We supply automation kits to machine builders, who fit them to presses, test benches and packing lines. They ask us for a six-axis collaborative robot arm on its own floor stand, to load parts beside people.

1. Payload 5 kg, gripper included, at a working radius of 900 mm.
2. Each axis reaches 180°/s. The elbow turns at least 140° either way, the other axes at least 300°.
3. Returns to a taught point within ±0.05 mm.
4. Runs from our controller: 48 V DC, 20 A at most, about 150 W on average, CAN FD at 5 Mbit/s, and two 48 V stop lines. The controller's cable ends in a size 3A industrial plug; its bulkhead socket takes two M3 screws 30 mm apart.
5. Either stop line alone stops the arm and holds it, loaded, in any position, also without power. No single fault may defeat this. Builders will want performance level d to ISO 13849-1.
6. Tool face to ISO 9409-1-50-4-M6. Beside it an M8 eight-pin female socket (IEC 61076-2-104) with 24 V, two digital inputs, two outputs, and either RS-485 or two analogue inputs.
7. An operator at the tool end can give four commands and see a three-colour status.
8. IP54, 0 to 45 °C.
9. Nothing outside may snag a sleeve. With the arm folded, at least 45 mm stays free between the middles of upper arm and forearm.
10. Arm and stand together weigh under 40 kg and stand on 520 × 500 mm of floor. Builders set M16 floor sleeves, 22 mm deep, to your drawing.
11. A builder's fitter can change a joint without cutting or crimping wires.
12. 1,000 a year, at a factory cost of €9,000 at most, without controller.

# The design

**1. What the shoulder has to carry**

The worst static case is the arm stretched level. The payload gives 5 × 9.81 × 0.9 = 44 N m at the shoulder. I estimate 19 kg of arm beyond that axis, centred about 0.44 m out: 19 × 9.81 × 0.44 = 82 N m. Together that is 126 N m. Turning the wrist diagonally puts the tool face 40 mm further out and adds 2 N m for the payload. The elbow sees about 50 N m and the first wrist axis about 11 N m.

The radius is split into 427 mm of upper arm, 357 mm of forearm and 116 mm of wrist, which makes 900 mm.

**2. Two sizes of joint**

One size for all six axes would be cheapest to stock, but fails. The bought parts of a large drive weigh about 1.3 kg more than those of a small one. Three of them at the wrist add 3.9 × 9.81 × 0.82 = 31 N m, and the shoulder then needs 157 N m against the 140 N m of its reducer. The small drive gives 35 N m, too little for the elbow's 50. So J1 to J3 are large and J4 to J6 small.

An in-line wrist would nest its drives in one another. I offset the axes instead, so that each joint is a T-shaped housing with a drive along its axis and a side port for the neighbouring link or joint. J2 and J3 share one housing, J5 and J6 another, which serves the €9,000.

**3. Gearing without backlash**

A planetary reducer with one arcminute of play moves the tool 0.00029 × 900 = 0.26 mm, five times the limit. I use strain wave sets of 100 to 1. At 180°/s (30 rpm) the motor turns at 3,000 rpm.

| | J1 to J3 | J4 to J6 |
|---|---|---|
| Static need | 128 N m | 11 N m |
| Motor × 100 × 0.7 | 168 N m | 35 N m |
| Reducer, mean / peak | 140 / 204 N m | 51 / 70 N m |
| Brake × 100 | 200 N m | 60 N m |
| Output bearing, static | 22.3 kN | 8.35 kN |

The base bearing takes about 130 N m of tilting on a 66 mm roller circle: 2 × 130 / 0.066 = 3.9 kN.

Frameless motors leave the middle hollow for the cables. One encoder reads the motor, and a 19-bit absolute one reads the output; one count is 2π × 900 / 524,288 = 0.011 mm at the tool. Joint torque sensors would cost six more precision parts, so collisions are found from motor current. Beside people, contact forces have to be measured, and the controller must cap speed and torque to keep them harmless.

**4. Seams that open from outside**

Axial flange screws need either an outward flange, which snags, or access through the drive. Here a spigot enters a mouth in its neighbour, and 12 to 20 radial countersunk screws grip it. A silicone band covers the heads. One screw stands 4° aside, so the seam closes one way only.

The elbow's 76 mm spigot is the hardest case. At the drive's full peak the worst of its 18 screws sees 2 × 204 / (18 × 0.038) = 596 N along the link, which friction has to carry. A class 8.8 M3 screw clamps with about 2,000 N and so holds 2,000 × 0.15 = 300 N: too little. By stress area M4 holds about 525 N and M5 850 N, so this seam has M5. The others have M4, as the same sum gives 392 N at the upper arm and, with the small drive's 70 N m, 359 and 333 N at the wrist. The large drives' own seams would see 481 N with 16 screws, too near 525, so they have 20 and see 385 N. These sums load one axis at a time: with J1 and J2 at peak together, the upper arm's seam sees up to 392 × √2 = 555 N, so it needs M5 too. The bands are 10 mm wide over M5 heads and 8 mm over M4. I keep these seams for the clean outside and will test them for slip.

**5. Links with waists**

The planes of upper arm and forearm lie 69 + 55 = 124 mm apart. Straight tubes of 114 and 84 mm would leave 25 mm for a hand. Both are waisted, to about 79 and 62 mm, and the waists pass each other when the arm folds, which leaves at least 53 mm at any angle of the elbow. With a 4 mm wall the upper arm's waist has a section modulus of 16,800 mm³, so 204 N m gives 12 MPa. The forearm's 3.5 mm wall gives 23 MPa.

**6. Slanted caps**

The housing has to reach over its side port, but a level rim at that height would bury the drive board. The large rim slants by 25°: about 141 mm high at the port and 86 mm opposite, with the board at 133 mm. Taking the cap off bares the harness plugs. Foam 3 mm thick, squeezed to 2 mm, seals it.

With 150 W on average and IP54 there is no fan. In the large joints a pad, the fixing plate and an aluminium bar lead the power stage's heat to the casting's wall.

**7. Cables through the middle**

Up to the elbow each supply pole has four pins: 20 / 4 = 5 A against 5.5 A with all pins loaded. Two rows of six such cores are 10.2 mm wide and don't fit the wrist's 6.7 mm bore. So the elbow board fuses the supply at 12 A, and eight thinner cores go on, 5.6 mm wide.

A rubber bung grips each joint's harness at the output, and a tie holds it at the board; the twist stays between them. That harness belongs to its joint and ends in plugs. One more, which never twists, links J2 and J3 through the upper arm. There are no hoses.

**8. A stop that survives one electrical fault**

One stop line switches the gate drivers' supply and the brake coil's return. The other is the coils' only supply and enables the motor signals. Either alone removes torque and closes the spring-applied brakes.

**9. The stand**

Arm, stand and payload weigh 41 kg. About the brackets' outer edge that restores 41 × 9.81 × 0.217 = 87 N m against 126, so the stand would tip and is anchored. Its plate is 455 × 330 × 20 mm. In aluminium it weighs 8 kg; in steel it would weigh 24 kg and break the mass limit.

**Making 1,000 a year**

- Base, housings, elbow piece and links: A356, gravity die cast, heat treated to T6, machined only at seats, seams and holes, painted. Milling from solid wastes most of the block. The housings and links have rooms wider than their openings, hence sand cores.
- Caps and elbow cover: ABS, injection moulded. Bands and keypad: pressed silicone. Gaskets: die-cut foam.
- Gear cases, stator carriers and end plates: turned 6061-T6. Seats that centre gear and cam are bored within 0.015 mm of their pilots.
- Output flanges: turned 7075-T6, hard anodised, as the seal runs on them.
- Rotor shafts and cable tubes: C45, hardened and ground.
- Fixing plates, screens and clamp rings: laser cut.
- Stand: sawn plate, angle and stock slotted profile.
- Bought: reducers, bearings, motors, brakes, encoders, seals, connectors and screws.

**Building and changing a joint**

1. Shrink the stator into its carrier, then bore the carrier's seats. Build up the motor with its cam.
2. Bolt gear case and output bearing together through the housing's ledge; fit seal and output flange.
3. Turn the cam into the gear; add brake, encoders, board and harness. Run the joint in.
4. Build upward from the anchored stand, passing the free plugs through the neighbours' ports. In the base, plug in before the seam closes.
5. Plug in, then fit gaskets and caps.

To change a joint, begin with the hoist: before a seam is opened, it must hold all that lies beyond, 19 kg at the shoulder, or that drops. Then unplug the controller, peel the inlays off the screws of the large caps, take off the caps, pull the plugs, roll the bands aside and undo the radial screws. The plug in the base is pulled once J1 is lifted off, the one under the tool flange once that is unscrewed. The fitter's instructions keep this order.

**Check against the brief**

1. Payload and radius: the radius is met. The payload is open until the second brakes are counted: without them the shoulder needs 128 N m of its 140 by estimate, and 1.5 kg more at the wrist would use up the difference. With one axis at peak the seams pass by their sums, M4 with 525 N against 392 and M5 with 850 against 596. With two, the upper arm's M4 screws miss and must become M5. The grip of the radial screws at the seams is to be tested, with the sealant that the sums leave out.
2. Speed: met by gearing and motor. Full load at full speed without pause is not sustained; the drive cuts back when hot. Travel: met by the joints, ±160° and ±360°, but the floor stops the upper arm sooner, so on the stand the shoulder misses 300°. The buyer has to be asked whether the joint's own travel will do. The harness's life in twist is to be tested. There are no hard stops, so the controller must guard the harness, and keep the turn count without power, as the output encoder repeats every turn.
3. Repeatability: to be tested. I expect about one joint in ten to exceed 0.03 mm of cam run-out, so each is clocked on the bench.
4. Supply: met, 5 A a pin against 5.5. Socket: met, on two M3 screws 30 mm apart. Bus: a pair reaches every drive board and the tool board, but 5 Mbit/s is to be tested. Average power: to be tested.
5. Holding: met, 200 N m against 128 and 60 against 11. Stopping from full speed: to be tested, as the shoulder's brake has only 72 N m to spare with the arm stretched. One electrical fault: covered by the two lines, to be tested. One mechanical fault: missed, as each joint has a single brake and gear. Each needs a second spring-applied brake on its output, past the gear, and must grow to take it. It has to lock by teeth, as a common friction brake for 128 N m alone outweighs the 4 kg left under the mass limit, but onto a ring that slips above the load and below the drive's peak torque, or a moving arm would break the teeth. Performance level d: to be tested and certified.
6. Tool face: met in size, but its 6 mm pin hole still needs the standard's H7 tolerance. Socket: met. The socket's signals: to be tested.
7. Commands and status: met, with four keys round a light on the last joint.
8. IP54 and temperature: to be tested.
9. Snagging: met on the moving links; missed at the foot, where the controller's plug, its socket's lever and lid, the floor brackets and the plate's corner screws stand out. A smooth cover has to enclose them, within the 520 × 500 mm of floor. Folded gap: met, at least 53 mm.
10. Mass: open until second brakes and cover are counted; without them it is 36 kg by estimate. Floor: met, 455 × 434 mm. Anchors: met, 19 mm deep, in two rows 402 mm apart, with 415 and 300 mm between sleeves.
11. Joint change: met, by plugs. The small signal plugs have a shallow barb but no latch; they must prove their hold under vibration or give way to latched ones.
12. Cost: not costed. Shared housings, two drive sizes, dies and the missing torque sensors serve it.

Thin spots remain: the wrist's stator carriers have about 1 mm of wall beside their screw holes, and the base's floor recess leaves 1.3 mm beside the foot's bolt holes. Their stress has yet to be worked out.

**Next**

The model that follows has neither the second brakes nor the foot's cover yet. All five points hold up its release.

1. Fit the second brakes, then add up mass (with the foot's cover), the shoulder's load and cost.
2. Measure contact forces and set the controller's caps.
3. Draw the foot's cover, with a way out for the cable, and so that it comes off for the plug's lever and the anchors.
4. Change the upper arm's seams to M5 with 10 mm bands, give the tool face's pin hole its H7, and work out the thin spots.
5. Ask the buyer about the shoulder's travel.

design.py (build123d, millimetres) builds the pieces and their assembly, and ends with product, the parts list, where each made piece names the folder of its shop programs. Its other words: bodies: what moves as one, the first standing still; joins: how the copies of a body hold; joints: a tree, each at 0 in the pose drawn; couples: gears, screws, belts and cables; cables: drawn only; order: each copy with the way it comes from, and how far; show: about six seconds of the product at work; stands: false if it is held, hung or bolted down; mounted: what a wall, door or bench holds; yearly: how many are made in a year; spec: the ratings, loads, sizes and flows of such a product; drives: what moves each axis; tools: tool points with their payload; unit: two parts of one bought reducer or screw; tolerances: datums, sizes and fits that matter, by piece. Part 1 of 3:

FILE: design.py
"""Six-axis collaborative arm, 5 kg payload and 900 mm radius, on its floor stand."""
import functools
import math
from collections import namedtuple

from build123d import *


# ---------------------------------------------------------------- axes
SHOULDER_HEIGHT, UPPER_ARM, FOREARM = 147, 427, 357
WRIST_OFFSET, WRIST_LENGTH, TOOL_LENGTH = 141, 116, 105
POSE = (-30, 31, 84, 151, 186, 28)

# ---------------------------------------------------------------- screws and fits
PITCH = {2: 0.4, 2.5: 0.45, 3: 0.5, 4: 0.7, 5: 0.8, 6: 1, 8: 1.25, 16: 2}
CLEAR = {2: 2.4, 2.5: 2.9, 3: 3.4, 4: 4.5, 5: 5.5, 6: 6.6, 8: 9, 16: 17.5}
HEAD = {2: 3.8, 2.5: 4.5, 3: 5.5, 4: 7, 5: 8.5, 6: 10, 8: 13, 16: 24}  # ISO 4762
SUNK_HEAD, SEAM_HEAD = {3: 6.72}, {4: 7.5, 5: 9.2}  # ISO 10642, and the smaller heads of DIN 965
PLAY, DOWEL_PLAY, MILLED_PLAY = 0.04, 0.02, 0.12  # of spigots, of dowels in their slots, and of milled flats
RUNOUT, LEDGE_RUNOUT, GROUND_RUNOUT = 0.015, 0.02, 0.008  # of the fine-bored and the ground seats that centre a reducer or its cam; their pilots are transition fits, JS6 on js6 of one size, and the screws draw them home
PRESS = 0.02  # interference of dowels and cable tubes
BOND_PLAY = 0.02  # for the retaining compound under an encoder ring
SEAT_GRIP, SEAT_PLAY = 0.01, 0.01  # bearing seats: k6 under the rings that turn, H6 round the outer ring that slides
DOWEL_D, DOWEL_L, DOWEL_CLEAR = 4, 10, 4.2  # in the joints and under the tool flange
LEAD = 0.5  # lead-in chamfer
Bolts = namedtuple("Bolts", "m length count circle start odd", defaults=[0, 0])  # odd: the first hole stands so many degrees aside, and clocks the piece

# ---------------------------------------------------------------- seams
# A spigot is pushed home in the mouth of a casting. Radial countersunk screws, under a rubber band, draw the mouth onto it, and friction carries the load
Seam = namedtuple("Seam", "d spigot depth band m length count")
AXIS_SEAM = Seam(117, 106, 10, 8, 4, 12, 20)
ARM_SEAM = Seam(114, 104, 14, 8, 4, 12, 20)
ELBOW_SEAM = Seam(84, 76, 12, 10, 5, 12, 18)
CUFF_SEAM = Seam(73, 65, 10, 8, 4, 10, 12)
WRIST_SEAM = Seam(80, 70, 9, 8, 4, 10, 12)
BAND_T, BAND_LIP, BAND_STRETCH, SEAM_GAP = 1.2, 1, 1, 0.5  # a band is moulded smaller than its groove
STOCK, CORE_R = 1.5, 2  # on the machined faces of castings, and in their inside corners

# ---------------------------------------------------------------- skin
# Rows: height along the axis, radius at the four flats, radius at the four corners.
LARGE_ROWS = ((0, 58.5, 58.5), (38, 60.5, 61), (76, 61, 62), (114, 59.5, 61), (152, 55.5, 57.5))
WRIST_ROWS = ((0, 40, 40), (35, 41.5, 42), (70, 41.5, 42), (105, 40, 41), (140, 37.5, 39.5))
ELBOW_ROWS = ((9, 58.5, 58.5), (34, 59.5, 60.5), (59, 59.5, 62), (84, 57.5, 61.5), (109, 53, 58.5))
UPPER_ARM_ROWS = ((0, 57, 57), (44, 50, 50.5), (88, 42.5, 44), (132, 39.5, 41), (177, 42.5, 44), (221, 50, 50.5), (265, 57, 57))
FOREARM_ROWS = ((0, 42, 42), (56, 36.5, 37), (112, 31.5, 32.5), (167, 31.5, 32.5), (223, 36.5, 36.5))
# A housing: its rows and wall, the seam of its side port, the port's height and reach, and the blend below, beside and above it.
Tee = namedtuple("Tee", "rows wall seam height reach blend")
SHOULDER_TEE = Tee(LARGE_ROWS, 4, AXIS_SEAM, 69, 75, (6, 12, 11))
ARM_TEE = Tee(LARGE_ROWS, 4, ARM_SEAM, 69, 81, (9, 16, 12))
ELBOW_TEE = Tee(ELBOW_ROWS, 4, ELBOW_SEAM, 55, 76, (3, 20, 4))
WRIST_TEE = Tee(WRIST_ROWS, 3.5, WRIST_SEAM, 57, WRIST_LENGTH - 57, (11, 9, 9))
CUFF_TEE = Tee(WRIST_ROWS, 3.5, CUFF_SEAM, WRIST_OFFSET + ELBOW_TEE.height - SHOULDER_TEE.reach - WRIST_TEE.reach, 58, (14, 14, 8))
# A cap: height of its slanted rim on the axis, the slant, its top, wall and rounded edge, and the dish in its end (flats, corners, depth, width of its hollow flank).
Cap = namedtuple("Cap", "rows rim slant top wall edge dish")
LARGE_CAP = Cap(LARGE_ROWS, 114, 25, 152, 2.5, 2, (39, 42, 3.5, 4))
FACE_SEAM_IN, FACE_SEAM_W, FACE_SEAM_DEPTH = 3, 0.8, 0.4  # the fine grooves round the end faces of the elbow cover and the large caps, and round a large cap's dish
WRIST_CAP = Cap(WRIST_ROWS, 88, 27, 133, 2, 1.5, (24, 25.5, 1.5, 2))
KEYPAD_CAP = WRIST_CAP._replace(top=139)
GASKET_T, GASKET_GAP, CAP_LIP, CAP_GAP = 3, 2, 0.8, 0.4  # closed-cell foam, squeezed by a third behind the lip of the cap
ELBOW_END, ELBOW_BORE, ELBOW_RIM = 102, 92, 7  # the open end of the elbow piece
ELBOW_COVER = Cap(ELBOW_ROWS, ELBOW_END, 0, 107, 2.5, 2, (38, 41, 2, 7))
BARB, BARB_W, BARB_Z, BARB_RAMP = 0.5, 14, ELBOW_END - ELBOW_RIM - 0.15, 0.3  # the four catches of its cover, which pry off over a ramp
ELBOW_GASKET = (93, 100)
COVER_PEGS = Bolts(4, 3.5, 2, 106, 45)  # keep the cover from turning
PRY_W, PRY_H, PRY_ANGLE = 8, 1.5, 15  # notch for a blade, beside the catch on the forearm's side
INLAY_T, SEAL_WASHER_T = 0.5, 0.5
SHOULDER_D, SHOULDER_THREAD, SHOULDER_HEAD, SHOULDER_HEAD_H = 4, 4.5, 7, 1.8  # DIN 923 M3, in the large caps
BASE_H = SHOULDER_HEIGHT - SHOULDER_TEE.height
FOOT_H = 9
BASE_ROWS = ((FOOT_H, 73, 77), (24, 66.5, 70), (39, 61.5, 64), (54, 59, 60), (69, 58.5, 58.5))
FLANGE_H = TOOL_LENGTH - WRIST_TEE.height
SEAM_ODD = 4  # one screw of each seam stands aside and clocks it

# ---------------------------------------------------------------- plugs
# latch: how far the plug's latch stands off the socket's body. pegs: aside, from the back, across. A harness has a pair of cores to each column of pins; core: across the insulation.
Connector = namedtuple("Connector", "name sold_as wide high long out latch pegs pitch core pairs", defaults=[0, (), 0, 0, ()])
LATCH_H, LATCH_W, LATCH_HOOK, CATCH_H, CATCH_L = 2.9, 3.4, 0.6, 1.4, 3.4
LARGE_BUS = Connector("Large harness", "Micro-Fit 3.0, 12 pins, 8.5 A a pin, right angle", 22, 7.4, 10, 7, LATCH_H, ((-5.35, 5.3, 3), (5.35, 5.3, 3)), 3, 1.6, ("48 V", "48 V", "0 V", "0 V", "bus", "stop"))
WRIST_BUS = Connector("Wrist harness", "Nano-Fit, 8 pins, 8 A a pin, right angle", 11, 6.4, 10, 5, LATCH_H, ((-3.75, 6.8, 1.7), (3.75, 6.8, 1.7)), 2.5, 1.3, ("48 V", "0 V", "bus", "stop"))
LARGE_PHASES = Connector("Large phase", "Micro-Fit 3.0, 6 pins, 8.5 A a pin, upright", 13, 7.4, 10, 7, LATCH_H)
WRIST_PHASES = Connector("Wrist phase", "Micro-Fit 3.0, 3 pins, 8.5 A, upright", 9.7, 4.4, 10, 4.5, LATCH_H)
SIGNAL = Connector("Signal", "JST SH, 6 pins, 1 A, right angle", 8, 3, 4.3, 2)
COIL = Connector("Coil", "JST GH, 2 pins, 1 A, upright", 5.8, 4.3, 4.1, 3)
THERMISTOR = Connector("Thermistor", "JST SH, 2 pins, 1 A, upright", 4, 3, 4.3, 2)
KEY_LEAD = Connector("Keypad lead", "JST SH, 8 pins, 1 A, right angle", 10, 3, 4.3, 2)
TOOL_LEAD = Connector("Tool lead", "JST GH, 8 pins, 1 A, right angle", 13.3, 4.3, 4.1, 3)
PLUG_WAY_W, PLUG_WAY_H, PLUG_WAY_R = 18, 11, 3  # the harness plug's way from a wrist housing's side port to its board

# ---------------------------------------------------------------- drives
SEAL_W, SEAL_SHOULDER, CLAMP_RING_T, CAM_HUB, WAVE_H, FLAT = 4, 1, 2, 2, 1.5, 0.8
O_RING_CORD, O_GROOVE_W, O_GROOVE_DEPTH, WINDING_GROOVE_R = 1, 1.4, 0.8, 2
RUBBER_GRIP, GROMMET_LIP, BUNG_H, CORE_GAP = 0.2, 1.2, 8, 0.1
TIE_W, TIE_T, TIE_R, TIE_HEAD, TIE_SLOT, CUSHION_L, CUSHION_T = 2.5, 1, 0.5, (4.7, 5, 3.6), (3.5, 2), 3, 1  # the harness's anchor on a drive board
BRAKE_H, BRAKE_GRIP, BRAKE_RECESS = 13.5, 11, 2
SPACER_D, SPACER_H, SCREEN_T = 5.5, 3, 1
RING_H, RING_GAP, READER_L, READER_W, READ_GAP = 3, 0.5, 16, 7, 0.3
READER_H, READER_GRIP, READER_PITCH, PEG_D, PEG_PITCH = RING_H + RING_GAP, 1.5, 5, 2, 12
ENCODER_PLATE_T, SKIRT_W, TONGUE_W, TONGUE_R = 5, 7, READER_L + 1, 3.5
BOARD_T, FIXING_PLATE_T = 1.6, 3
BOARD_PILLAR, PILLAR_STUD = 28, 6
HEAT_PAD = (43, 8)
# At J1 to J3 a bar hangs from the fixing plate and presses a gap pad on the housing's wall, where that stands highest beside the side port.
HEAT_ANGLE, HEAT_BAR_W, HEAT_BAR_T, HEAT_BAR_L, HEAT_BAR_IN, HEAT_BAR_R = 54, 24, 10.3, 31, 41, 0.5
HEAT_BAR_CURVE, HEAT_BAR_LEAN = 53, 4  # its back follows the wall
HEAT_SCREW_L, HEAT_SCREW_AT, HEAT_SCREW_PITCH = 8, 45, 12
WALL_PAD_W, WALL_PAD_H, WALL_PAD_T = 23, 13, 3
WALL_PAD_SLIDE, WALL_PAD_DROP = 2.5, 3.5  # the plate comes down off centre, and is pushed against the wall on the last of its way
LEAD_CORE, LEAD_PITCH, SLEEVE_WALL, THERMISTOR_X = 1.6, 3, 0.5, -10.5


class Drive:
    """The sizes of one size of joint. z runs along its axis from the seam toward the cap, x toward the side port."""

    def __init__(self, **sizes):
        self.__dict__.update(sizes)
        self.z_bearing = 1 + SEAL_W
        self.z_cup = self.z_bearing + self.cross[2]
        self.z_case = self.z_cup + self.ledge
        self.z_spline = self.z_cup + self.cup
        self.z_gear = self.z_spline + self.spline_w
        self.z_cam = self.z_spline - CAM_HUB
        self.z_carrier = self.z_gear + self.spline_bolts.m + 0.5
        self.z_o_ring = self.z_carrier + 1.7
        self.z_case_top = self.z_carrier + 5
        self.z_seal = self.z_gear + 1 + SEAL_W
        self.z_front = self.z_seal + SEAL_SHOULDER
        self.z_web = self.z_front + self.front[2]
        self.z_stack = self.z_web + self.stack_lift
        self.z_stack_top = self.z_stack + self.stack
        self.z_rear = self.z_stack_top + 3
        self.z_pilot = self.z_stack_top + self.winding + 1
        self.z_carrier_top = self.z_pilot + 2.5
        self.z_brake = self.z_rear + self.rear[2] + WAVE_H + 1.5
        self.z_rim = self.z_brake + BRAKE_RECESS
        self.z_screen = self.z_brake + BRAKE_GRIP + SPACER_H
        self.z_skirt = self.z_screen + SCREEN_T
        self.z_encoder = self.z_skirt + RING_GAP + RING_H
        self.z_plate = self.z_encoder + RING_GAP
        self.z_plate_top = self.z_plate + ENCODER_PLATE_T
        self.z_ring = self.z_plate_top + RING_GAP
        self.z_board = self.z_rim + BOARD_PILLAR
        self.z_fixing = self.z_board + BOARD_T + self.plate_pillar
        self.z_cap = self.z_fixing + FIXING_PLATE_T
        self.brake_seat, self.ring_seat, self.tube_end = self.rear[0] - 1, self.rear[0] - 3, self.inner[0] - 1
        self.reader_y = -(self.ring / 2 + READ_GAP + READER_W / 2)
        self.sleeve_y, self.lead_slot = (self.gear - self.sleeve) / 2 - 0.1, self.sleeve + 0.2
        self.register = self.gear + 0.4
        self.tie_x = -(self.board_bore / 2 + CUSHION_L)


# Bearings: bore, outside, width.
LARGE = Drive(
    name="Large", wiring="Large", seam=AXIS_SEAM, hub=85, hollow=62, web=-5, cross=(20, 95, 15), rollers=66, recess=38, ledge=5, ledge_bore=72, case=102,
    size=25, gear=85, spline_w=10, teeth=63.5, cup=22, boss=40, boss_t=5, tube_bore=14, liner_bore=12, shaft_bore=22,
    inner=(17, 23, 4), cam_bore=25, front=(40, 52, 7), rear=(30, 42, 7), grease_seal=47, wave_t=0.7, wave_n=250,
    stack=23, shrink=0.1, stack_lift=2, winding=5.5, stack_rim=2.2, air_gap=63, rotor_bore=51, brake=70, ring=40,
    output_bolts=Bolts(5, 20, 12, 50, 15, 4), bearing_bolts=Bolts(4, 25, 12, 83, 15, 3), cup_bolts=Bolts(6, 16, 8, 30), spline_bolts=Bolts(4, 16, 12, 75),
    cam_bolts=Bolts(3, 16, 4, 33.5), tie_bolts=Bolts(4, 55, 4, 94, 45, 5), brake_bolts=Bolts(3, 30, 3, 62, 90), pillars=Bolts(3, 6, 3, 79, 30), cap_bolts=Bolts(3, 6, 4, 66, 45),
    shaft_bus=LARGE_BUS, port_bus=LARGE_BUS, phases=LARGE_PHASES, phase_rows=(-0.5, 0.5), sleeve=6.5, board=100, board_bore=20, inlet_x=-40, outlet_x=18, notch_x=38, coil_angle=201,
    bridge=(16, 24), capacitors=((-15, 39.5), (-26, 33), (-38, -19.5), (38, -19.5), (-11, -41), (11, -41)),
    plate_pillar=6, capacitor_hole=9, window=40, window_x=-44, cooled=True, cap_hole=SHOULDER_D + 0.5, cap_well=SHOULDER_HEAD + 0.6,
    gear_nm=(87, 140, 204), rated=140, peak=204, motor_nm=2.4, brake_nm=2, cross_kn=22.3,
    grams=dict(outer=340, inner=310, spline=210, cup=84, cam=140, stack=291, windings=170, rotor=180, brake=270, disc=45, liner=6, rings=(15, 21)))
WRIST = Drive(
    name="Wrist", wiring="Wrist", seam=WRIST_SEAM, hub=62, hollow=44, web=-2, cross=(10, 70, 12), rollers=44, recess=25, ledge=4, ledge_bore=51, case=71,
    size=17, gear=60, spline_w=6.5, teeth=43.2, cup=21.5, boss=27.2, boss_t=3.5, tube_bore=7.5, liner_bore=6.7, shaft_bore=11,
    inner=(10, 15, 4), cam_bore=16, front=(30, 42, 7), rear=(17, 26, 5), grease_seal=37, wave_t=0.4, wave_n=130,
    stack=10, shrink=0.08, stack_lift=5, winding=4.5, stack_rim=1.8, air_gap=43, rotor_bore=33, brake=47, ring=26,
    output_bolts=Bolts(4, 16, 6, 33, 30, 6), bearing_bolts=Bolts(3, 20, 6, 60, 15, 3), cup_bolts=Bolts(5, 12, 6, 19), spline_bolts=Bolts(3, 12, 12, 54),
    cam_bolts=Bolts(3, 12, 4, 22), tie_bolts=Bolts(3, 40, 4, 65.5, 45, 5), brake_bolts=Bolts(3, 30, 3, 39, 90), pillars=Bolts(3, 6, 3, 54, 30), cap_bolts=Bolts(3, 6, 3, 60, 90),
    shaft_bus=WRIST_BUS, port_bus=WRIST_BUS, phases=WRIST_PHASES, phase_rows=(0,), sleeve=5.5, board=71, board_bore=11, inlet_x=-30, outlet_x=12, notch_x=29, coil_angle=197,
    bridge=(13, 16), capacitors=((-12, 26.5), (12, 26.5)),
    plate_pillar=8, capacitor_hole=8, window=38, window_x=-28, cooled=False, cap_hole=CLEAR[3], cap_well=6.4,
    gear_nm=(31, 51, 70), rated=35, peak=70, motor_nm=0.5, brake_nm=0.6, cross_kn=8.35,
    grams=dict(outer=185, inner=110, spline=75, cup=30, cam=50, stack=68, windings=70, rotor=48, brake=115, disc=20, liner=1, rings=(8, 10.5)))
# The wrist's thinner harness starts at the elbow, behind a fuse on that joint's board.
ELBOW_DRIVE = Drive(**{**vars(LARGE), "wiring": "Elbow", "shaft_bus": WRIST_BUS, "board_bore": WRIST.board_bore, "inlet_x": WRIST.inlet_x})

# ---------------------------------------------------------------- base
BASE_BOLTS = Bolts(8, 20, 4, 132, 45)
POCKET_R, POCKET_AT = 14, 72.6  # the bolt pockets run out just under the band
BASE_BORE, BASE_DOWELS, DOWEL_DEPTH, DOWEL_SLOT = 106, Bolts(6, 12, 2, 132, 90, 10), 7, 1  # one dowel hole and one slot, which fit one way round only
FLOOR_D, FLOOR_T, FLOOR_BOLTS = 120, 3, Bolts(3, 8, 3, 112, 60)  # the plate that closes the foot
PAD_X, PAD_W, PAD_H, PAD_R, INLET_Z, INLET_BORE, INLET_PITCH = 74, 44, 52, 12, 28, 21, 30  # cut-out of a size 3A industrial housing
# A service loop: x, y, z and the heading from +x toward +y. This one lets J1 stand a hand's length over the base while it is plugged in
BASE_LOOP = ((15, 0, 9, 0), (35, 20, 13, 90), (15, 40, 17, 180), (-15, 40, 21, 180), (-35, 20, 25, 270), (-15, 0, 30, 0))

# ---------------------------------------------------------------- tool flange, ISO 9409-1-50-4-M6
TOOL_BOSS, TOOL_BOSS_H, TOOL_RECESS, TOOL_RECESS_H, TOOL_DOWEL = 63, 4, 31.5, 6, 6
TOOL_THREADS = Bolts(6, 9, 4, 50, 45)
TOOL_BOLTS, TOOL_BOLT_ANGLES = Bolts(2.5, 10, 8, 71), [18 + 36 * k for k in range(10) if k not in (2, 7)]
TOOL_RING_H, TOOL_RING_BORE, TOOL_BOLT_GRIP = 34, 62, 5
TOOL_PILLARS, TOOL_PILLAR_H, TOOL_BOARD, TOOL_BOARD_FLAT = Bolts(3, 6, 3, 46, 30), 8, 58, 22
TOOL_NOTCH_W, TOOL_NOTCH_DEPTH, TOOL_NOTCH_R = 8, 5, 2  # the M8 socket's eight wires bend past the board's edge here
TOOL_BOARD_Z = TOOL_RING_H - 2 - TOOL_PILLAR_H
OUTLET_Z, OUTLET_FLAT, OUTLET_W, OUTLET_H, OUTLET_R = 22, 35, 22, 14, 3.5  # the M8 socket's recess
OUTLET_WALL, OUTLET_ROOM_W, OUTLET_ROOM_R, OUTLET_ROOM_Z = 3, 24, 4.5, 13  # the flat for its nut
# IEC 61076-2-104, M8 A, 8 pins, female: a cordset screws into its M8x1 thread
M8_THREAD, M8_PITCH, M8_DEPTH, M8_INSERT, M8_PIN_CIRCLE = 8, 1, 7, 5.4, 3.4
M8_FLANGE, M8_FLANGE_H, M8_PANEL_THREAD, M8_PANEL_PITCH, M8_PANEL_HOLE, M8_TAIL, M8_NUT, M8_NUT_H = 13, 3, 10, 0.75, 10.2, 12, 12, 2.5
# The loops under the tool board let the flange be lifted off and tipped over while both leads are plugged in
TOOL_LOOP = ((2, -4, 6, 0), (11, -13, 9.5, 270), (2, -22, 12, 180), (-8, -20, 13, 170), (-18, -10, 13.2, 90), (-8, 0, 13.5, 0))
TOOL_LEAD_LOOP = ((5, 19, 5, 0), (15, 9, 6.5, 270), (9, 2, 9, 180), (-7, 4, 9, 170), (-12, 9.5, 10, 90), (-7, 15, 10, 0))

# ---------------------------------------------------------------- keypad
KEYPAD_D, KEYPAD_H, KEYPAD_SKIRT, KEY_D, KEY_CIRCLE = 37, 8.5, 3, 8, 22
KEY_BOARD_D, KEY_SCREW_CIRCLE, SWITCH_H, KEY_GAP, KEYPAD_BEAD = 46, 56, 2.5, 0.5, 0.6
PIPE_D, PIPE_HEAD, PIPE_Z = 5, 7, 2  # the status light's pipe
KEYPAD_Z = KEYPAD_CAP.top - KEYPAD_CAP.dish[2] - KEYPAD_CAP.wall - KEYPAD_SKIRT
# The loop over the fixing plate lets the cap stand clear of the joint while the keypad's lead is plugged in
KEYPAD_LOOP = ((4, -6, -2, 90), (-8, 6, 4, 180), (-20, -6, 4.5, 270), (-8, -18, 5, 0), (4, -6, 5, 90))

# ---------------------------------------------------------------- stand
PLATE_L, PLATE_W, PLATE_T, CORNER_IN = 455, 330, 20, 20
SPARE_HOLES = ((68, -60, 9), (162, -44, 5))
RAIL_H, RAIL_W, RAIL_CORE, RAIL_HOLLOW = 30, 60, 6.8, (10, 24)  # profiles 30 x 60 and 30 x 30
SLOT, SLOT_LIP, SLOT_ROOM, SLOT_DEPTH = 8.2, 2.2, 16.5, 9  # slot 8
CROSS_L, FRAME_SCREW_L, KEY_HOLE = PLATE_W - 2 * RAIL_W, 20, 7  # the frame's screws are turned through the long rails
BRACKET_W, BRACKET_L, BRACKET_T, ANCHOR_AT = 32, 52, 6, 36
REAR_BRACKET_X = 150
WASHER_T = 1.6  # ISO 7089, M8
ANCHOR_L = 25  # M16
STAND_H = RAIL_H + PLATE_T

UP, DOWN = (Align.CENTER, Align.CENTER, Align.MIN), (Align.CENTER, Align.CENTER, Align.MAX)
FLIP = Rot(180, 0, 0)


# ================================================================ shared features
def polar(r, angle, z=0):
    return Vector(r * math.cos(math.radians(angle)), r * math.sin(math.radians(angle)), z)


def swell(flat, corner, angle):
    """The radius of a rounded square."""
    return flat + (corner - flat) * math.sin(math.radians(2 * angle)) ** 2


def loop(points):
    return Wire([Edge.make_spline(points, periodic=True, parameters=list(range(len(points) + 1)))])


def rounded_square(z, flat, corner):
    return Face(loop([polar(swell(flat, corner, a), a, z) for a in range(165, 525, 15)]))


def row_at(rows, z, inset=0):
    """The row at any height, on the smooth curve through the given ones."""
    shares = [math.prod((z - other[0]) / (row[0] - other[0]) for other in rows if other is not row) for row in rows]
    return (z, *(sum(share * row[i] for share, row in zip(shares, rows)) - inset for i in (1, 2)))


@functools.cache
def barrel(rows, low, high, inset=0):
    """The skin between two heights, or the room that lies inset within it."""
    with BuildPart() as body:
        loft([rounded_square(*row_at(rows, low + (high - low) * k / 8, inset)) for k in range(9)])
    return body.part


def port(tee):
    """The mouth of the side port; z points out of it."""
    return Location(Plane((tee.reach, 0, tee.height), x_dir=(0, 1, 0), z_dir=(1, 0, 0)))


@functools.cache
def neck(tee):
    """The side port, flaring from the edge of its band into the barrel."""
    r, start, (below, beside, above) = tee.seam.d / 2, tee.reach - BAND_LIP - tee.seam.band, tee.blend
    skin = lambda angle, z: swell(*row_at(tee.rows, z)[1:], angle)
    rails = []
    for way in (polar(1, a) for a in range(-80, 280, 10)):
        y, z, angle = r * way.X, tee.height + r * way.Y, 0
        for _ in range(12):
            angle = math.degrees(math.asin(y / skin(angle, z)))
        run = beside * way.X ** 2 + (above if way.Y > 0 else below) * way.Y ** 2
        far, high = angle + math.degrees(run * way.X / skin(angle, z)), z + run * way.Y
        rails.append((Vector(start, y, z), polar(skin(angle, z) + 0.3, angle, z), polar(skin(far, high) - 0.4, far, high)))
    sections = [loop([a * (1 - t) ** 2 + b * 2 * t * (1 - t) + c * t * t for a, b, c in rails]) for t in (k / 6 for k in range(7))]
    root = loop([Vector(0, way.X, tee.height + way.Y) for way in (polar(r / 2, a) for a in range(-80, 280, 10))])
    faces = [Face(sections[0]), *Shell.make_loft(sections).faces(), *Shell.make_loft([sections[-1], root], ruled=True).faces(), Face(root)]
    return Solid(Shell(faces)).fix()


def rim_plane(cap, lift=0):
    """The slanted face in which housing and cap meet."""
    return Plane(Pos(0, 0, cap.rim) * Rot(0, -cap.slant, 0)).offset(lift)


def section(points):
    """Half the section of a round piece, from (diameter, z) corners; a third number chamfers that corner."""
    return Face(Wire.make_polygon([(d / 2, 0, z) for d, z in chamfered(points)]))


def chamfered(points):
    out = []
    for before, here, after in zip([points[-1], *points[:-1]], points, [*points[1:], points[0]]):
        if len(here) == 2:
            out.append(tuple(here))
            continue
        for other in (before, after):
            share = here[2] / math.hypot((other[0] - here[0]) / 2, other[1] - here[1])
            out.append((here[0] + (other[0] - here[0]) * share, here[1] + (other[1] - here[1]) * share))
    return out


def ring(bore, outside, low, high, edge=0):
    corner = (edge,) if edge else ()
    return [(bore, low, *corner), (outside, low, *corner), (outside, high, *corner), (bore, high, *corner)]


def angles(bolts):
    return [bolts.start + 360 * k / bolts.count + bolts.odd * (k == 0) for k in range(bolts.count)]


def spots(bolts, z, down=False):
    """The holes of a bolt circle on the face at z, which looks up or down."""
    return [Location(polar(bolts.circle / 2, a, z), (180 * down, 0, 0)) for a in angles(bolts)]


def seam_spots(seam, d=None):
    """The radial screws of a seam, in the coordinates of its mouth: on the floor of the groove, or on another diameter."""
    r, z = (d or seam.d - 2 * BAND_T) / 2, -BAND_LIP - seam.band / 2
    return [Location(Plane(polar(r, a, z), x_dir=(0, 0, 1), z_dir=polar(1, a))) for a in angles(Bolts(seam.m, seam.length, seam.count, d, 180 / seam.count, SEAM_ODD))]


def thread_depth(m, engaged):
    return math.ceil(2 * (engaged + 1.5 * PITCH[m])) / 2


def drill_depth(m, engaged):
    return thread_depth(m, engaged) + 2 * PITCH[m]


def cut_holes(places, d, depth):
    with Locations(*places):
        Hole(d / 2, depth)


def cut_bores(places, d, depth):
    with Locations(*places):
        Cylinder(d / 2, depth, align=DOWN, mode=Mode.SUBTRACT)


def cut_threads(places, m, engaged):
    """Blind tapped holes for screws that reach so far in."""
    cut_bores(places, m, thread_depth(m, engaged))
    cut_bores(places, m - PITCH[m], drill_depth(m, engaged))


@functools.cache
def countersink(m, depth, head):
    with BuildPart() as hole:
        revolve(section([(0, 0.1), (head + 0.2, 0.1), (CLEAR[m], (CLEAR[m] - head) / 2), (CLEAR[m], -depth), (0, -depth)]), Axis.Z)
    return hole.part


def cut_countersinks(places, m, depth, heads=SUNK_HEAD):
    with Locations(*places):
        add(countersink(m, depth, heads[m]), mode=Mode.SUBTRACT)


def dowel_slot():
    """Holds a dowel sideways, and leaves the centring to the pilot."""
    with BuildPart() as slot:
        with BuildSketch():
            SlotCenterToCenter(DOWEL_SLOT, DOWEL_D + DOWEL_PLAY)
        extrude(amount=-DOWEL_L / 2 - 0.5)
    return slot.part


def turned(profile):
    with BuildPart() as piece:
        revolve(section(profile), Axis.Z)
    return piece.part


def lip_d(seam):
    return seam.d - 0.6


def land_d(seam):
    """The cored bore of a mouth; what is left of it stops an output flange."""
    return seam.spigot - 2 * STOCK


def mouth_ring(seam):
    """The band's groove and its lip, below z = 0."""
    floor = seam.d - 2 * BAND_T
    return turned([(0, 0), (lip_d(seam), 0), (lip_d(seam), -BAND_LIP), (floor, -BAND_LIP), (floor, -BAND_LIP - seam.band), (0, -BAND_LIP - seam.band)])


def cut_mouth(seam, at):
    """The bore for the spigot, and the screw holes."""
    with Locations(at):
        add(turned([(0, 0), (seam.spigot + 2 * LEAD, 0), (seam.spigot, -LEAD), (seam.spigot, -seam.depth), (0, -seam.depth)]), mode=Mode.SUBTRACT)
    cut_countersinks([at * spot for spot in seam_spots(seam)], seam.m, (seam.d - seam.spigot) / 2, SEAM_HEAD)


# ================================================================ castings
def port_room(tee):
    """The core of the side port."""
    seam, wide = tee.seam, tee.seam.d - 2 * tee.wall
    with BuildPart() as room:
        with Locations(port(tee)):
            add(turned([(0, STOCK), (land_d(seam), STOCK), (land_d(seam), -seam.depth - 2), (wide, -seam.depth - 6), (wide, 4 - tee.reach), (0, 4 - tee.reach)]))
    return room.part


@functools.cache
def barrel_room(tee, low, high):
    """The round room inside a barrel, with rounded corners."""
    wall = [(row_at(tee.rows, z, tee.wall)[1], z) for z in (low + CORE_R + (high - low - 2 * CORE_R) * k / 6 for k in range(7))]
    foot, head = (wall[0][0] - CORE_R, low), (wall[-1][0] - CORE_R, high)
    with BuildPart() as room:
        with BuildSketch(Plane.XZ.rotated((0, 0, 165))):
            with BuildLine():
                Spline(wall)
                RadiusArc(wall[-1], head, -CORE_R)
                Polyline(head, (0, high), (0, low), foot)
                RadiusArc(foot, wall[0], -CORE_R)
            make_face()
        revolve(axis=Axis.Z)
    return room.part


def plug_way(drive):
    """Ramps the roof of the side port at 45 degrees, so that a pinned plug passes the edge of the motor's end plate."""
    with BuildPart() as room:
        with BuildSketch(Plane((drive.case / 2, 0, drive.z_rim), x_dir=(0, 1, 0), z_dir=(1, 0, -1))):
            RectangleRounded(PLUG_WAY_W, PLUG_WAY_H, PLUG_WAY_R, align=(Align.CENTER, Align.MIN))
        extrude(amount=PLUG_WAY_H, both=True)
    return room.part


@functools.cache
def housing_room(tee, drive):
    """What the sand core leaves behind the bearing ledge."""
    floor = drive.z_case + STOCK
    with BuildPart() as room:
        add(port_room(tee))
        Cylinder(tee.rows[0][1] + 0.5, floor + 3, align=UP, mode=Mode.SUBTRACT)
        add(barrel_room(tee, floor, tee.rows[-1][0]))
        if drive is WRIST:
            add(plug_way(drive))
    return room.part


def dowel_spot(bolts, z):
    return Pos(-bolts.circle / 2, 0, z)


def housing(tee, drive, cap):
    seat = drive.cross[1]
    with BuildPart() as part:
        add(barrel(tee.rows, SEAM_GAP, tee.rows[-1][0]))
        add(neck(tee))
        split(bisect_by=rim_plane(cap), keep=Keep.BOTTOM)
        with Locations(port(tee)):
            add(mouth_ring(tee.seam))
        add(housing_room(tee, drive), mode=Mode.SUBTRACT)
        # seat of the output bearing, and the ledge that is clamped between it and the gear case
        revolve(section([(0, 0), (seat + 2, 0), (seat, 1), (seat, drive.z_cup), (drive.ledge_bore, drive.z_cup), (drive.ledge_bore, drive.z_case),
                         (drive.case + 1, drive.z_case), (drive.case + 1, drive.z_case + 4), (0, drive.z_case + 4)]), Axis.Z, mode=Mode.SUBTRACT)
        cut_bores(spots(drive.bearing_bolts, drive.z_case), CLEAR[drive.bearing_bolts.m], drive.ledge)
        cut_bores([dowel_spot(drive.bearing_bolts, drive.z_case)], DOWEL_D - PRESS, drive.ledge)
        cut_mouth(tee.seam, port(tee))
    return part.part


def make_shoulder_housing():
    return housing(SHOULDER_TEE, LARGE, LARGE_CAP)


def make_arm_housing():
    return housing(ARM_TEE, LARGE, LARGE_CAP)


def make_forearm_housing():
    return housing(CUFF_TEE, WRIST, WRIST_CAP)


def make_wrist_housing():
    return housing(WRIST_TEE, WRIST, WRIST_CAP)


@functools.cache
def elbow_room():
    with BuildPart() as room:
        add(barrel_room(ELBOW_TEE, AXIS_SEAM.depth + 3, ELBOW_END - ELBOW_RIM - STOCK))
        add(port_room(ELBOW_TEE))
        revolve(section([(0, -STOCK), (land_d(AXIS_SEAM), -STOCK), (land_d(AXIS_SEAM), 50), (ELBOW_BORE - 2 * STOCK, 50), (ELBOW_BORE - 2 * STOCK, ELBOW_END + STOCK), (0, ELBOW_END + STOCK)]), Axis.Z)
    return room.part


def make_elbow_piece():
    with BuildPart() as part:
        add(barrel(ELBOW_ROWS, ELBOW_ROWS[0][0], ELBOW_END))
        add(neck(ELBOW_TEE))
        for seam, at in ((AXIS_SEAM, FLIP), (ELBOW_SEAM, port(ELBOW_TEE))):
            with Locations(at):
                add(mouth_ring(seam))
        add(elbow_room(), mode=Mode.SUBTRACT)
        cut_bores([Pos(0, 0, ELBOW_END)], ELBOW_BORE, ELBOW_RIM)
        cut_bores([Pos(0, 0, ELBOW_END - ELBOW_RIM)], ELBOW_BORE + 3, 4)  # the cover's barbs catch here
        cut_bores(spots(COVER_PEGS, ELBOW_END), COVER_PEGS.m + 0.3, COVER_PEGS.length + 0.5)
        cut_mouth(AXIS_SEAM, FLIP)
        cut_mouth(ELBOW_SEAM, port(ELBOW_TEE))
    return part.part


def spigot_bore(seam):
    return seam.spigot - 4 * seam.m


def tube_ends(rows, first, last):
    """Each seam of a tube, with the place of the mouth that takes it."""
    return (first, Location()), (last, Pos(0, 0, rows[-1][0]) * Rot(0, 180, 0))


@functools.cache
def tube_room(rows, wall, first, last):
    length = rows[-1][0]
    side = [(row_at(rows, z, wall)[1], z) for z in (16 + (length - 32) * k / 8 for k in range(9))]
    low, high = spigot_bore(first) / 2, spigot_bore(last) / 2
    with BuildPart() as room:
        with BuildSketch(Plane.XZ):
            with BuildLine():
                Spline(side)
                Polyline(side[-1], (high, length - 5), (high, length + 40), (0, length + 40), (0, -40), (low, -40), (low, 5), side[0])
            make_face()
        revolve(axis=Axis.Z)
    return room.part


def tube(rows, wall, first, last):
    with BuildPart() as part:
        add(barrel(rows, 0, rows[-1][0]))
        for seam, at in tube_ends(rows, first, last):
            with Locations(at):
                add(turned([(0, 0), (seam.spigot - PLAY, 0), (seam.spigot - PLAY, SEAM_GAP - seam.depth, LEAD), (0, SEAM_GAP - seam.depth)]))
        add(tube_room(rows, wall, first, last), mode=Mode.SUBTRACT)
        for seam, at in tube_ends(rows, first, last):
            cut_bores([at * spot for spot in seam_spots(seam)], seam.m, seam.length + 1)
    return part.part


UPPER_ARM_TUBE = (UPPER_ARM_ROWS, 4, ARM_SEAM, ARM_SEAM)
FOREARM_TUBE = (FOREARM_ROWS, 3.5, ELBOW_SEAM, CUFF_SEAM)


def make_upper_arm():
    return tube(*UPPER_ARM_TUBE)


def make_forearm():
    return tube(*FOREARM_TUBE)


def base_skin(low):
    """The flared foot, down to low, with the pad for the socket."""
    _, flat, corner = BASE_ROWS[0]
    with BuildPart() as skin:
        add(barrel(BASE_ROWS, FOOT_H, BASE_ROWS[-1][0]))
        loft([rounded_square(low, flat + 2, corner + 2), rounded_square(FOOT_H, flat + 1.5, corner + 1.5)])
        with BuildSketch(Plane(Pos(-PAD_X, 0, low) * Rot(0, 1.1, 0) * Plane.YZ.location)) as pad:
            Trapezoid(PAD_W + 3, PAD_H - low, 88.4, align=(Align.CENTER, Align.MIN))
            fillet(pad.vertices().group_by(Axis.Y)[-1], PAD_R)
        extrude(amount=30, dir=(1, 0, 0))
    return skin.part


def base_room():
    return turned([(0, -STOCK), (BASE_BORE, -STOCK), (land_d(AXIS_SEAM) - 2, BASE_H + STOCK), (0, BASE_H + STOCK)])


INLET = Location(Plane((2 - PAD_X, 0, INLET_Z), x_dir=(0, -1, 0), z_dir=(-1, 0, 0)))
INLET_SCREWS = [INLET * Pos(side * INLET_PITCH / 2, 0, 0) for side in (-1, 1)]
BOLT_SEAT = FOOT_H - 1
FLOOR_RECESS = FLOOR_T + 0.5


def make_base():
    with BuildPart() as part:
        add(base_skin(0))
        with Locations((0, 0, BASE_H)):
            add(mouth_ring(AXIS_SEAM))
        add(base_room(), mode=Mode.SUBTRACT)
        cut_mouth(AXIS_SEAM, Pos(0, 0, BASE_H))
        cut_bores(spots(BASE_BOLTS._replace(circle=2 * POCKET_AT), BASE_H), 2 * POCKET_R, BASE_H - BOLT_SEAT)
        cut_bores(spots(BASE_BOLTS, BOLT_SEAT), CLEAR[BASE_BOLTS.m], BOLT_SEAT)
        with Locations(INLET * Pos(0, FOOT_H + 1 - INLET_Z, 0)):
            Box(2 * PAD_W, PAD_H, 10, align=(Align.CENTER, Align.MIN, Align.MIN), mode=Mode.SUBTRACT)
        cut_bores([INLET], INLET_BORE, 25)
        cut_threads(INLET_SCREWS, 3, 8)
        cut_bores([FLIP], FLOOR_D + 0.4, FLOOR_RECESS)
        cut_threads(spots(FLOOR_BOLTS, FLOOR_RECESS, down=True), FLOOR_BOLTS.m, FLOOR_BOLTS.length - FLOOR_T)
        hole, slot = spots(BASE_DOWELS, 0, down=True)
        cut_bores([hole], BASE_DOWELS.m + PLAY, DOWEL_DEPTH)
        with BuildSketch(Plane(slot)):
            SlotCenterToCenter(DOWEL_SLOT, BASE_DOWELS.m + PLAY, rotation=90)
        extrude(amount=-DOWEL_DEPTH, mode=Mode.SUBTRACT)
    return part.part


def make_base_floor():
    with BuildPart() as part:
        Cylinder(FLOOR_D / 2, FLOOR_T, align=UP)
        cut_countersinks(spots(FLOOR_BOLTS, 0, down=True), FLOOR_BOLTS.m, FLOOR_T + 1)
    return part.part


# ================================================================ caps, gaskets and bands
def dish(cap, grown=0):
    """The hollow in the end of a cap, or the same seen through a wall."""
    flat, corner, depth, flank = cap.dish
    side = 0.4 * grown
    with BuildPart() as hollow:
        loft([rounded_square(cap.top - grown - depth * (1 - t * (0.3 + 0.7 * t)), flat + side - flank * (1 - t), corner + side - flank * (1 - t)) for t in (0, 0.4, 0.8, 1.2)])
    return hollow.part


def cap_low(cap):
    return cap.rim - 35


def face_seam(cap, flat, corner):
    outline = lambda z, inset: rounded_square(z, flat - inset, corner - inset)
    with BuildPart() as groove:
        for side, mode in ((-1, Mode.ADD), (1, Mode.SUBTRACT)):
            loft([outline(cap.top - FACE_SEAM_DEPTH, side * FACE_SEAM_W / 4), outline(cap.top + FACE_SEAM_DEPTH, side * FACE_SEAM_W * 3 / 4)], mode=mode)
    return groove.part


@functools.cache
def cap_skin(cap):
    with BuildPart() as skin:
        add(barrel(cap.rows, cap_low(cap), cap.top - cap.edge))
        loft([rounded_square(*row_at(cap.rows, cap.top - cap.edge * (1 - p.Y), cap.edge - (cap.edge - 0.2) * p.X)) for p in (polar(1, a) for a in (0, 45, 90))])
        add(dish(cap), mode=Mode.SUBTRACT)
        if cap in (LARGE_CAP, ELBOW_COVER):
            add(face_seam(cap, *row_at(cap.rows, cap.top, FACE_SEAM_IN)[1:]), mode=Mode.SUBTRACT)
        if cap == LARGE_CAP:
            add(face_seam(cap, *(r + FACE_SEAM_W for r in cap.dish[:2])), mode=Mode.SUBTRACT)
    return skin.part


KEY_SCREWS = Bolts(2.2, 6.5, 3, KEY_SCREW_CIRCLE, 30)


def gasket_rebate(cap):
    with BuildPart() as rebate:
        add(barrel(cap.rows, cap_low(cap) - 1, cap.top, CAP_LIP))
        split(bisect_by=rim_plane(cap, GASKET_GAP), keep=Keep.BOTTOM)
    return rebate.part


def cap_drive(cap):
    return LARGE if cap == LARGE_CAP else WRIST


@functools.cache
def cap_room(cap):
    """The inside of a cap, less its bosses."""
    with BuildPart() as room:
        add(barrel(cap.rows, cap_low(cap), cap.top - cap.wall, cap.wall))
        add(dish(cap, cap.wall), mode=Mode.SUBTRACT)
        if cap.slant:
            s = cap_drive(cap)
            boss = s.cap_well / 2 + 0.65 * cap.wall
            add(gasket_rebate(cap))
            with Locations(*spots(s.cap_bolts, s.z_cap)):  # only these touch the fixing plate
                Cone(boss, boss + 0.3, cap.top - s.z_cap, align=UP, mode=Mode.SUBTRACT)
        if cap == KEYPAD_CAP:
            with Locations(*spots(KEY_SCREWS, KEYPAD_Z)):
                Cone(2.3, 2.5, cap.top - KEYPAD_Z, align=UP, mode=Mode.SUBTRACT)
                Cone(0.88, 0.82, 5.4, align=UP)
    return room.part


def cap_openings(cap):
    """Screw holes and the keypad's window."""
    s = cap_drive(cap)
    well = turned([(0, 0), (s.cap_hole, 0), (s.cap_hole, cap.wall), (s.cap_well, cap.wall), (s.cap_well + 0.4, cap.top - s.z_cap + 1), (0, cap.top - s.z_cap + 1)])
    window = turned([(0, KEYPAD_Z + KEYPAD_SKIRT), (KEYPAD_D + 0.2, KEYPAD_Z + KEYPAD_SKIRT), (KEYPAD_D + 0.5, cap.top), (0, cap.top)])
    return [spot * well for spot in spots(s.cap_bolts, s.z_cap)] + [window] * (cap == KEYPAD_CAP)


def joint_cap(cap):
    with BuildPart() as part:
        add(cap_skin(cap))
        split(bisect_by=rim_plane(cap, CAP_GAP), keep=Keep.TOP)
        add(cap_room(cap), mode=Mode.SUBTRACT)
        add(cap_openings(cap), mode=Mode.SUBTRACT)
    return part.part


def make_large_cap():
    return joint_cap(LARGE_CAP)


def make_wrist_cap():
    return joint_cap(WRIST_CAP)


def make_keypad_cap():
    return joint_cap(KEYPAD_CAP)


def make_cap_inlay():
    """Self-adhesive panel over the screws of a large cap."""
    flat, corner, _, flank = LARGE_CAP.dish
    with BuildPart() as part:
        extrude(rounded_square(0, flat - flank - 0.2, corner - flank - 0.2), INLAY_T, dir=(0, 0, 1))
    return part.part


def skirt_profile():
    d, root, tip = ELBOW_BORE - 0.2, ELBOW_END + 3, BARB_Z - 3.5
    return [(d + 0.1, root), (d, ELBOW_END), (d - 0.3, tip), (d - 2.6, tip), (d - 3.1, root)]


def cover_skirt():
    """The skirt of the elbow cover: four slit tongues snap behind the rim, a rib presses on the gasket, and two pegs enter the rim"""
    inner, outer = ELBOW_BORE - 2 * BARB, ELBOW_BORE + 2 * BARB
    with BuildPart() as skirt:
        revolve(section([(inner, BARB_Z - 3.5), (outer, BARB_Z - 0.8), (outer, BARB_Z - BARB_RAMP), (inner, BARB_Z + BARB_RAMP)]), Axis.Z)
        revolve(section([(inner, ELBOW_END), (outer, ELBOW_END), (outer + 0.2, ELBOW_END + 3), (inner, ELBOW_END + 3)]), Axis.Z)
        with BuildSketch():
            with PolarLocations(0, 2, 0, 180):
                Rectangle(2 * ELBOW_BORE, BARB_W)
        extrude(amount=2 * ELBOW_END, mode=Mode.INTERSECT)
        revolve(section(skirt_profile()), Axis.Z)
        with BuildSketch(Plane.XY.offset(BARB_Z - 3.5)):
            with PolarLocations(ELBOW_BORE / 2, 4):
                with GridLocations(0, BARB_W + 4.8, 1, 2):
                    Rectangle(8, 4.6)
        extrude(amount=ELBOW_RIM + 6, taper=1, mode=Mode.SUBTRACT)
        revolve(section(ring(ELBOW_GASKET[0] + 2, ELBOW_GASKET[1] - 2, ELBOW_END + GASKET_GAP - 0.1, ELBOW_END + 3)), Axis.Z)
        with Locations(*spots(COVER_PEGS, ELBOW_END)):
            add(turned([(0, -COVER_PEGS.length), (COVER_PEGS.m - 0.1, -COVER_PEGS.length, LEAD), (COVER_PEGS.m + 0.1, 3), (0, 3)]))
    return skirt.part


def pry_notch():
    with BuildPart() as notch:
        with BuildSketch(Plane.XY.offset(ELBOW_END)):
            with PolarLocations(row_at(ELBOW_ROWS, ELBOW_END)[1] + 1, 1, PRY_ANGLE):
                Rectangle(8, PRY_W)
        extrude(amount=PRY_H, taper=5)
    return notch.part


def make_elbow_cover():
    with BuildPart() as part:
        add(cap_skin(ELBOW_COVER))
        split(bisect_by=rim_plane(ELBOW_COVER), keep=Keep.TOP)
        add(cap_room(ELBOW_COVER), mode=Mode.SUBTRACT)
        add(cover_skirt())
        add(pry_notch(), mode=Mode.SUBTRACT)
    return part.part


def gasket(tee, cap):
    """Flat, in the coordinates of the slanted rim."""
    with BuildPart() as part:
        with Locations(rim_plane(cap).location.inverse()):
            add(barrel(cap.rows, cap_low(cap), cap.top, CAP_LIP + 0.1))
            add(barrel_room(tee, cap_low(cap) - 5, cap.top + 5), mode=Mode.SUBTRACT)
        split(bisect_by=Plane.XY, keep=Keep.TOP)
        extrude(part.faces().filter_by(Plane.XY)[0], GASKET_T, dir=(0, 0, 1), mode=Mode.REPLACE)
    return part.part


def make_large_gasket():
    return gasket(ARM_TEE, LARGE_CAP)


def make_wrist_gasket():
    return gasket(WRIST_TEE, WRIST_CAP)


def make_elbow_gasket():
    return turned(ring(*ELBOW_GASKET, 0, GASKET_T))


def band_profile(seam):
    bore = seam.d - 2 * BAND_T - BAND_STRETCH
    return [(bore, 0), (seam.d, 0, 0.3), (seam.d, seam.band, 0.3), (bore, seam.band)]


def make_axis_band():
    return turned(band_profile(AXIS_SEAM))


def make_arm_band():
    return turned(band_profile(ARM_SEAM))


def make_elbow_band():
    return turned(band_profile(ELBOW_SEAM))


def make_cuff_band():
    return turned(band_profile(CUFF_SEAM))


def make_wrist_band():
    return turned(band_profile(WRIST_SEAM))


# ================================================================ pieces of the drives
def output_flange_profile(s):
    """Solid from the screw heads' recess out to the spigot: the link's whole moment passes here."""
    spigot, low, top, bore = s.seam.spigot - PLAY, -s.seam.depth, s.z_bearing + 2, s.tube_bore + 2
    return [(s.hollow, low, LEAD), (spigot, low, LEAD), (spigot, 0), (s.hub, 0), (s.hub, s.z_bearing - 0.5, LEAD), (s.rollers - 3, s.z_bearing - 0.5), (s.rollers - 3, s.z_bearing),
            (s.recess - PLAY, s.z_bearing), (s.recess - PLAY, top, LEAD), (bore, top), (bore, s.web, 1.5), (s.hollow, s.web, 1)]


def seam_grip(seam):
    """How far the screws reach into the spigot."""
    return seam.length + BAND_T - (seam.d - seam.spigot) / 2


def output_flange(s):
    with BuildPart() as part:
        revolve(section(output_flange_profile(s)), Axis.Z)
        cut_holes(spots(s.output_bolts, 0), CLEAR[s.output_bolts.m], 10)
        cut_holes([dowel_spot(s.output_bolts, 0)], DOWEL_D - PRESS, 10)
        cut_threads(seam_spots(s.seam, s.seam.spigot), s.seam.m, seam_grip(s.seam))
    return part.part


def seal_track(s):
    """Where the cam's seal runs on the hardened cable tube; it is plunge ground, without lead."""
    return s.z_cam - 1, s.z_cam + SEAL_W + 3

def cable_tube_profile(s, stock=0):
    """Pressed into the output bearing; centres the flexspline, passes the cam's seal and the encoder plate's bearing, and carries the output encoder."""
    seat, pilot, journal, ring_seat = (d + stock for d in (s.cross[0] + PRESS, s.cross[0] - SEAT_PLAY, s.inner[0] - SEAT_PLAY, s.tube_end - BOND_PLAY))
    collar, boss, end = s.z_bearing + 4, s.z_cup + s.boss_t - stock / 2, s.z_ring + RING_H
    step = [(pilot, boss - 1.5), (journal, boss)] * (pilot > journal)
    return [(s.tube_bore, collar - 1.5, LEAD), (s.cross[0] + 2, collar - 1.5), (s.cross[0] + 2, collar), (seat, collar), (seat, s.z_cup - 1), (pilot, s.z_cup - 0.5), *step,
            (journal, s.z_ring - 0.3 - 1.5 * stock), (journal - 0.2 - stock, s.z_ring), (ring_seat, s.z_ring), (ring_seat, end, 0.3 + stock / 2), (s.tube_bore, end)]


def cable_tube(s):
    return turned(cable_tube_profile(s))


def clamp_ring_profile(s):
    return ring(s.inner[0] + 0.5, s.boss, 0, CLAMP_RING_T)


def clamp_ring(s):
    with BuildPart() as part:
        revolve(section(clamp_ring_profile(s)), Axis.Z)
        cut_holes(spots(s.cup_bolts, 0), CLEAR[s.cup_bolts.m], 5)
    return part.part


def gear_case_profile(s, stock=0):
    """One bore centres the circular spline and the motor; it is fine-bored true to the pilot."""
    bore, pilot = math.ceil(s.teeth + 2), s.ledge_bore
    return [(bore, s.z_cup + 0.5), (pilot, s.z_cup + 0.5, LEAD), (pilot, s.z_case), (s.case, s.z_case, LEAD), (s.case, s.z_case_top),
            (s.gear - stock, s.z_case_top, LEAD + stock / 2), (s.gear - stock, s.z_spline), (bore, s.z_spline)]


def gear_case_threads(s):
    """Each bolt circle, its face, whether that looks down, and how far the screws reach in."""
    return ((s.bearing_bolts, s.z_case, True, bearing_screw_seat(s) + s.bearing_bolts.length - s.z_case),
            (s.spline_bolts, s.z_spline, False, s.spline_bolts.length - s.spline_w),
            (s.tie_bolts, s.z_case_top, False, s.tie_bolts.length - s.z_rim + s.z_case_top))


def bearing_screw_seat(s):
    return s.z_bearing + 1.1 * s.bearing_bolts.m


def gear_case(s):
    with BuildPart() as part:
        revolve(section(gear_case_profile(s)), Axis.Z)
        for bolts, z, down, engaged in gear_case_threads(s):
            cut_threads(spots(bolts, z, down), bolts.m, engaged)
        cut_bores([dowel_spot(s.bearing_bolts, s.z_case) * FLIP], DOWEL_CLEAR, DOWEL_L / 2)
    return part.part


def winding_room(s):
    return s.gear - 2 * s.stack_rim + 1.4


def stator_carrier_profile(s, stock=0):
    """The stator is shrunk in and swells the wall, so the end plate's register and the bearing seat are fine-bored after that. A shoulder keeps the grease seal off the bearing's inner ring."""
    hub, low, shoulder, register, seat, lead = s.front[1] + 5, s.z_seal - SEAL_W, s.grease_seal - 2, s.register - stock, s.front[1] - stock, LEAD + stock / 2
    return [(s.grease_seal, low, LEAD), (hub, low), (hub, s.z_carrier), (s.gear, s.z_carrier, LEAD), (s.gear, s.z_case_top), (s.case, s.z_case_top), (s.case, s.z_carrier_top),
            (register, s.z_carrier_top, lead), (register, s.z_pilot - 0.5 - stock / (s.register - s.gear)), (s.gear, s.z_pilot - 1.5), (s.gear, s.z_stack), (winding_room(s), s.z_stack), (winding_room(s), s.z_web),
            (seat, s.z_web, lead), (seat, s.z_front), (shoulder, s.z_front), (shoulder, s.z_seal), (s.grease_seal, s.z_seal)]


def o_ring_groove(s):
    """Its floor and its two flanks."""
    return s.gear - 2 * O_GROOVE_DEPTH, s.z_o_ring - O_GROOVE_W / 2, s.z_o_ring + O_GROOVE_W / 2


def winding_groove(s):
    """How deep the end winding is let into the web."""
    return s.winding + 0.5 - s.stack_lift


def stator_carrier(s):
    with BuildPart() as part:
        revolve(section(stator_carrier_profile(s)), Axis.Z)
        floor, low, high = o_ring_groove(s)
        revolve(section(ring(floor, s.gear, low, high)), Axis.Z, mode=Mode.SUBTRACT)
        if winding_groove(s):
            with BuildSketch(Plane.XZ):
                with Locations(((s.air_gap + winding_room(s)) / 4, s.z_web)):
                    RectangleRounded((winding_room(s) - s.air_gap) / 2, 2 * winding_groove(s), WINDING_GROOVE_R)
            revolve(axis=Axis.Z, mode=Mode.SUBTRACT)
        cut_bores(spots(s.tie_bolts, s.z_carrier_top), CLEAR[s.tie_bolts.m], s.z_carrier_top - s.z_case_top)
    return part.part


def rotor_shaft_profile(s, stock=0):
    """The seats of cam, bearings and encoder ring are ground in one set-up. The front bearing's is hardened first, as the grease seal runs on it."""
    low, end, top = s.z_cam + 1.5 + SEAL_W, s.z_encoder, s.z_stack_top
    pilot, front, seat, rear = s.cam_bore + stock, s.front[0] + SEAT_GRIP + stock, s.rotor_bore - PLAY, s.rear[0] + SEAT_GRIP + stock
    shoulder = [(s.front[0] + 4, s.z_web), (s.front[0] + 4, s.z_web + 1), (seat, s.z_web + 1, LEAD)] if seat > s.front[0] + 4 else [(seat, s.z_web, 0.3)]
    return [(s.shaft_bore, low), (pilot, low, 0.3 + stock / 2), (pilot, s.z_gear), (front, s.z_gear, LEAD + stock / 2), (front, s.z_web), *shoulder, (seat, top + 1), (s.rotor_bore + 2, top + 1), (s.rotor_bore + 2, top + 2),
            (s.rear[0] + 3, top + 2), (s.rear[0] + 3, s.z_rear), (rear, s.z_rear), (rear, s.z_rear + s.rear[2] - stock), (s.brake_seat - PLAY, s.z_rear + s.rear[2] + 1), (s.brake_seat - PLAY, end - RING_H, 0.3),
            (s.ring_seat - BOND_PLAY + stock, end - RING_H), (s.ring_seat - BOND_PLAY + stock, end, 0.3 + stock / 2), (s.shaft_bore, end)]


def cam_grip(s):
    return s.cam_bolts.length - s.z_gear + s.z_cam


def rotor_shaft(s):
    with BuildPart() as part:
        revolve(section(rotor_shaft_profile(s)), Axis.Z)
        cut_threads(spots(s.cam_bolts, s.z_gear, down=True), s.cam_bolts.m, cam_grip(s))
        with Locations((0, 0, s.z_brake)):
            with PolarLocations(s.brake_seat / 2 - FLAT, 2):  # two flats drive the brake disc
                Box(5, s.brake_seat, s.z_encoder - s.z_brake, align=(Align.MIN, Align.CENTER, Align.MIN), mode=Mode.SUBTRACT)
    return part.part


def end_plate_profile(s):
    hub, lip, floor = s.rear[1] + 7, s.rear[1] - 6, s.z_rear + s.rear[2] + WAVE_H
    return [(s.rear[1] + SEAT_PLAY, s.z_rear, LEAD), (hub, s.z_rear), (hub, s.z_pilot), (s.register, s.z_pilot, LEAD), (s.register, s.z_carrier_top), (s.case, s.z_carrier_top), (s.case, s.z_rim, 0.3),
            (s.brake, s.z_rim, LEAD), (s.brake, s.z_brake), (lip, s.z_brake), (lip, floor), (s.rear[1] + SEAT_PLAY, floor)]


def end_plate(s):
    with BuildPart() as part:
        revolve(section(end_plate_profile(s)), Axis.Z)
        cut_bores(spots(s.tie_bolts, s.z_rim), CLEAR[s.tie_bolts.m], s.z_rim - s.z_carrier_top)
        cut_bores(spots(s.brake_bolts, s.z_rim) + spots(s.pillars, s.z_rim), s.pillars.m, s.z_rim - s.z_pilot)
        with BuildSketch(Plane.XY.offset(s.z_pilot)):  # the motor's leads are laid in from the rim, with their plugs on
            with Locations((0, s.sleeve_y + 10)):
                SlotCenterToCenter(20, s.lead_slot, rotation=90)
        extrude(amount=s.z_rim - s.z_pilot, mode=Mode.SUBTRACT)
    return part.part


def reader_holes(s, z, pitch=READER_PITCH):
    return [Pos(side * pitch / 2, s.reader_y, z) for side in (-1, 1)]


def brake_screen(s):
    """Soft steel, clear of the brake's back; it keeps the coil's stray field from the encoders."""
    with BuildPart() as part:
        revolve(section(ring(s.brake_seat + 2, s.brake_bolts.circle + SKIRT_W, 0, SCREEN_T)), Axis.Z)
        cut_holes(spots(s.brake_bolts, 0), CLEAR[s.brake_bolts.m], 5)
    return part.part


def encoder_plate_profile(s):
    inside, outside, seat, floor = s.brake_bolts.circle - SKIRT_W, s.brake_bolts.circle + SKIRT_W, s.inner[1] - SEAT_GRIP, s.z_plate_top - s.inner[2]
    return [(inside, s.z_skirt, 0.3), (outside, s.z_skirt, 0.3), (outside, s.z_plate_top, 0.3), (seat, s.z_plate_top, 0.3), (seat, floor), (s.inner[1] - 2, floor), (s.inner[1] - 2, s.z_plate), (inside, s.z_plate)]
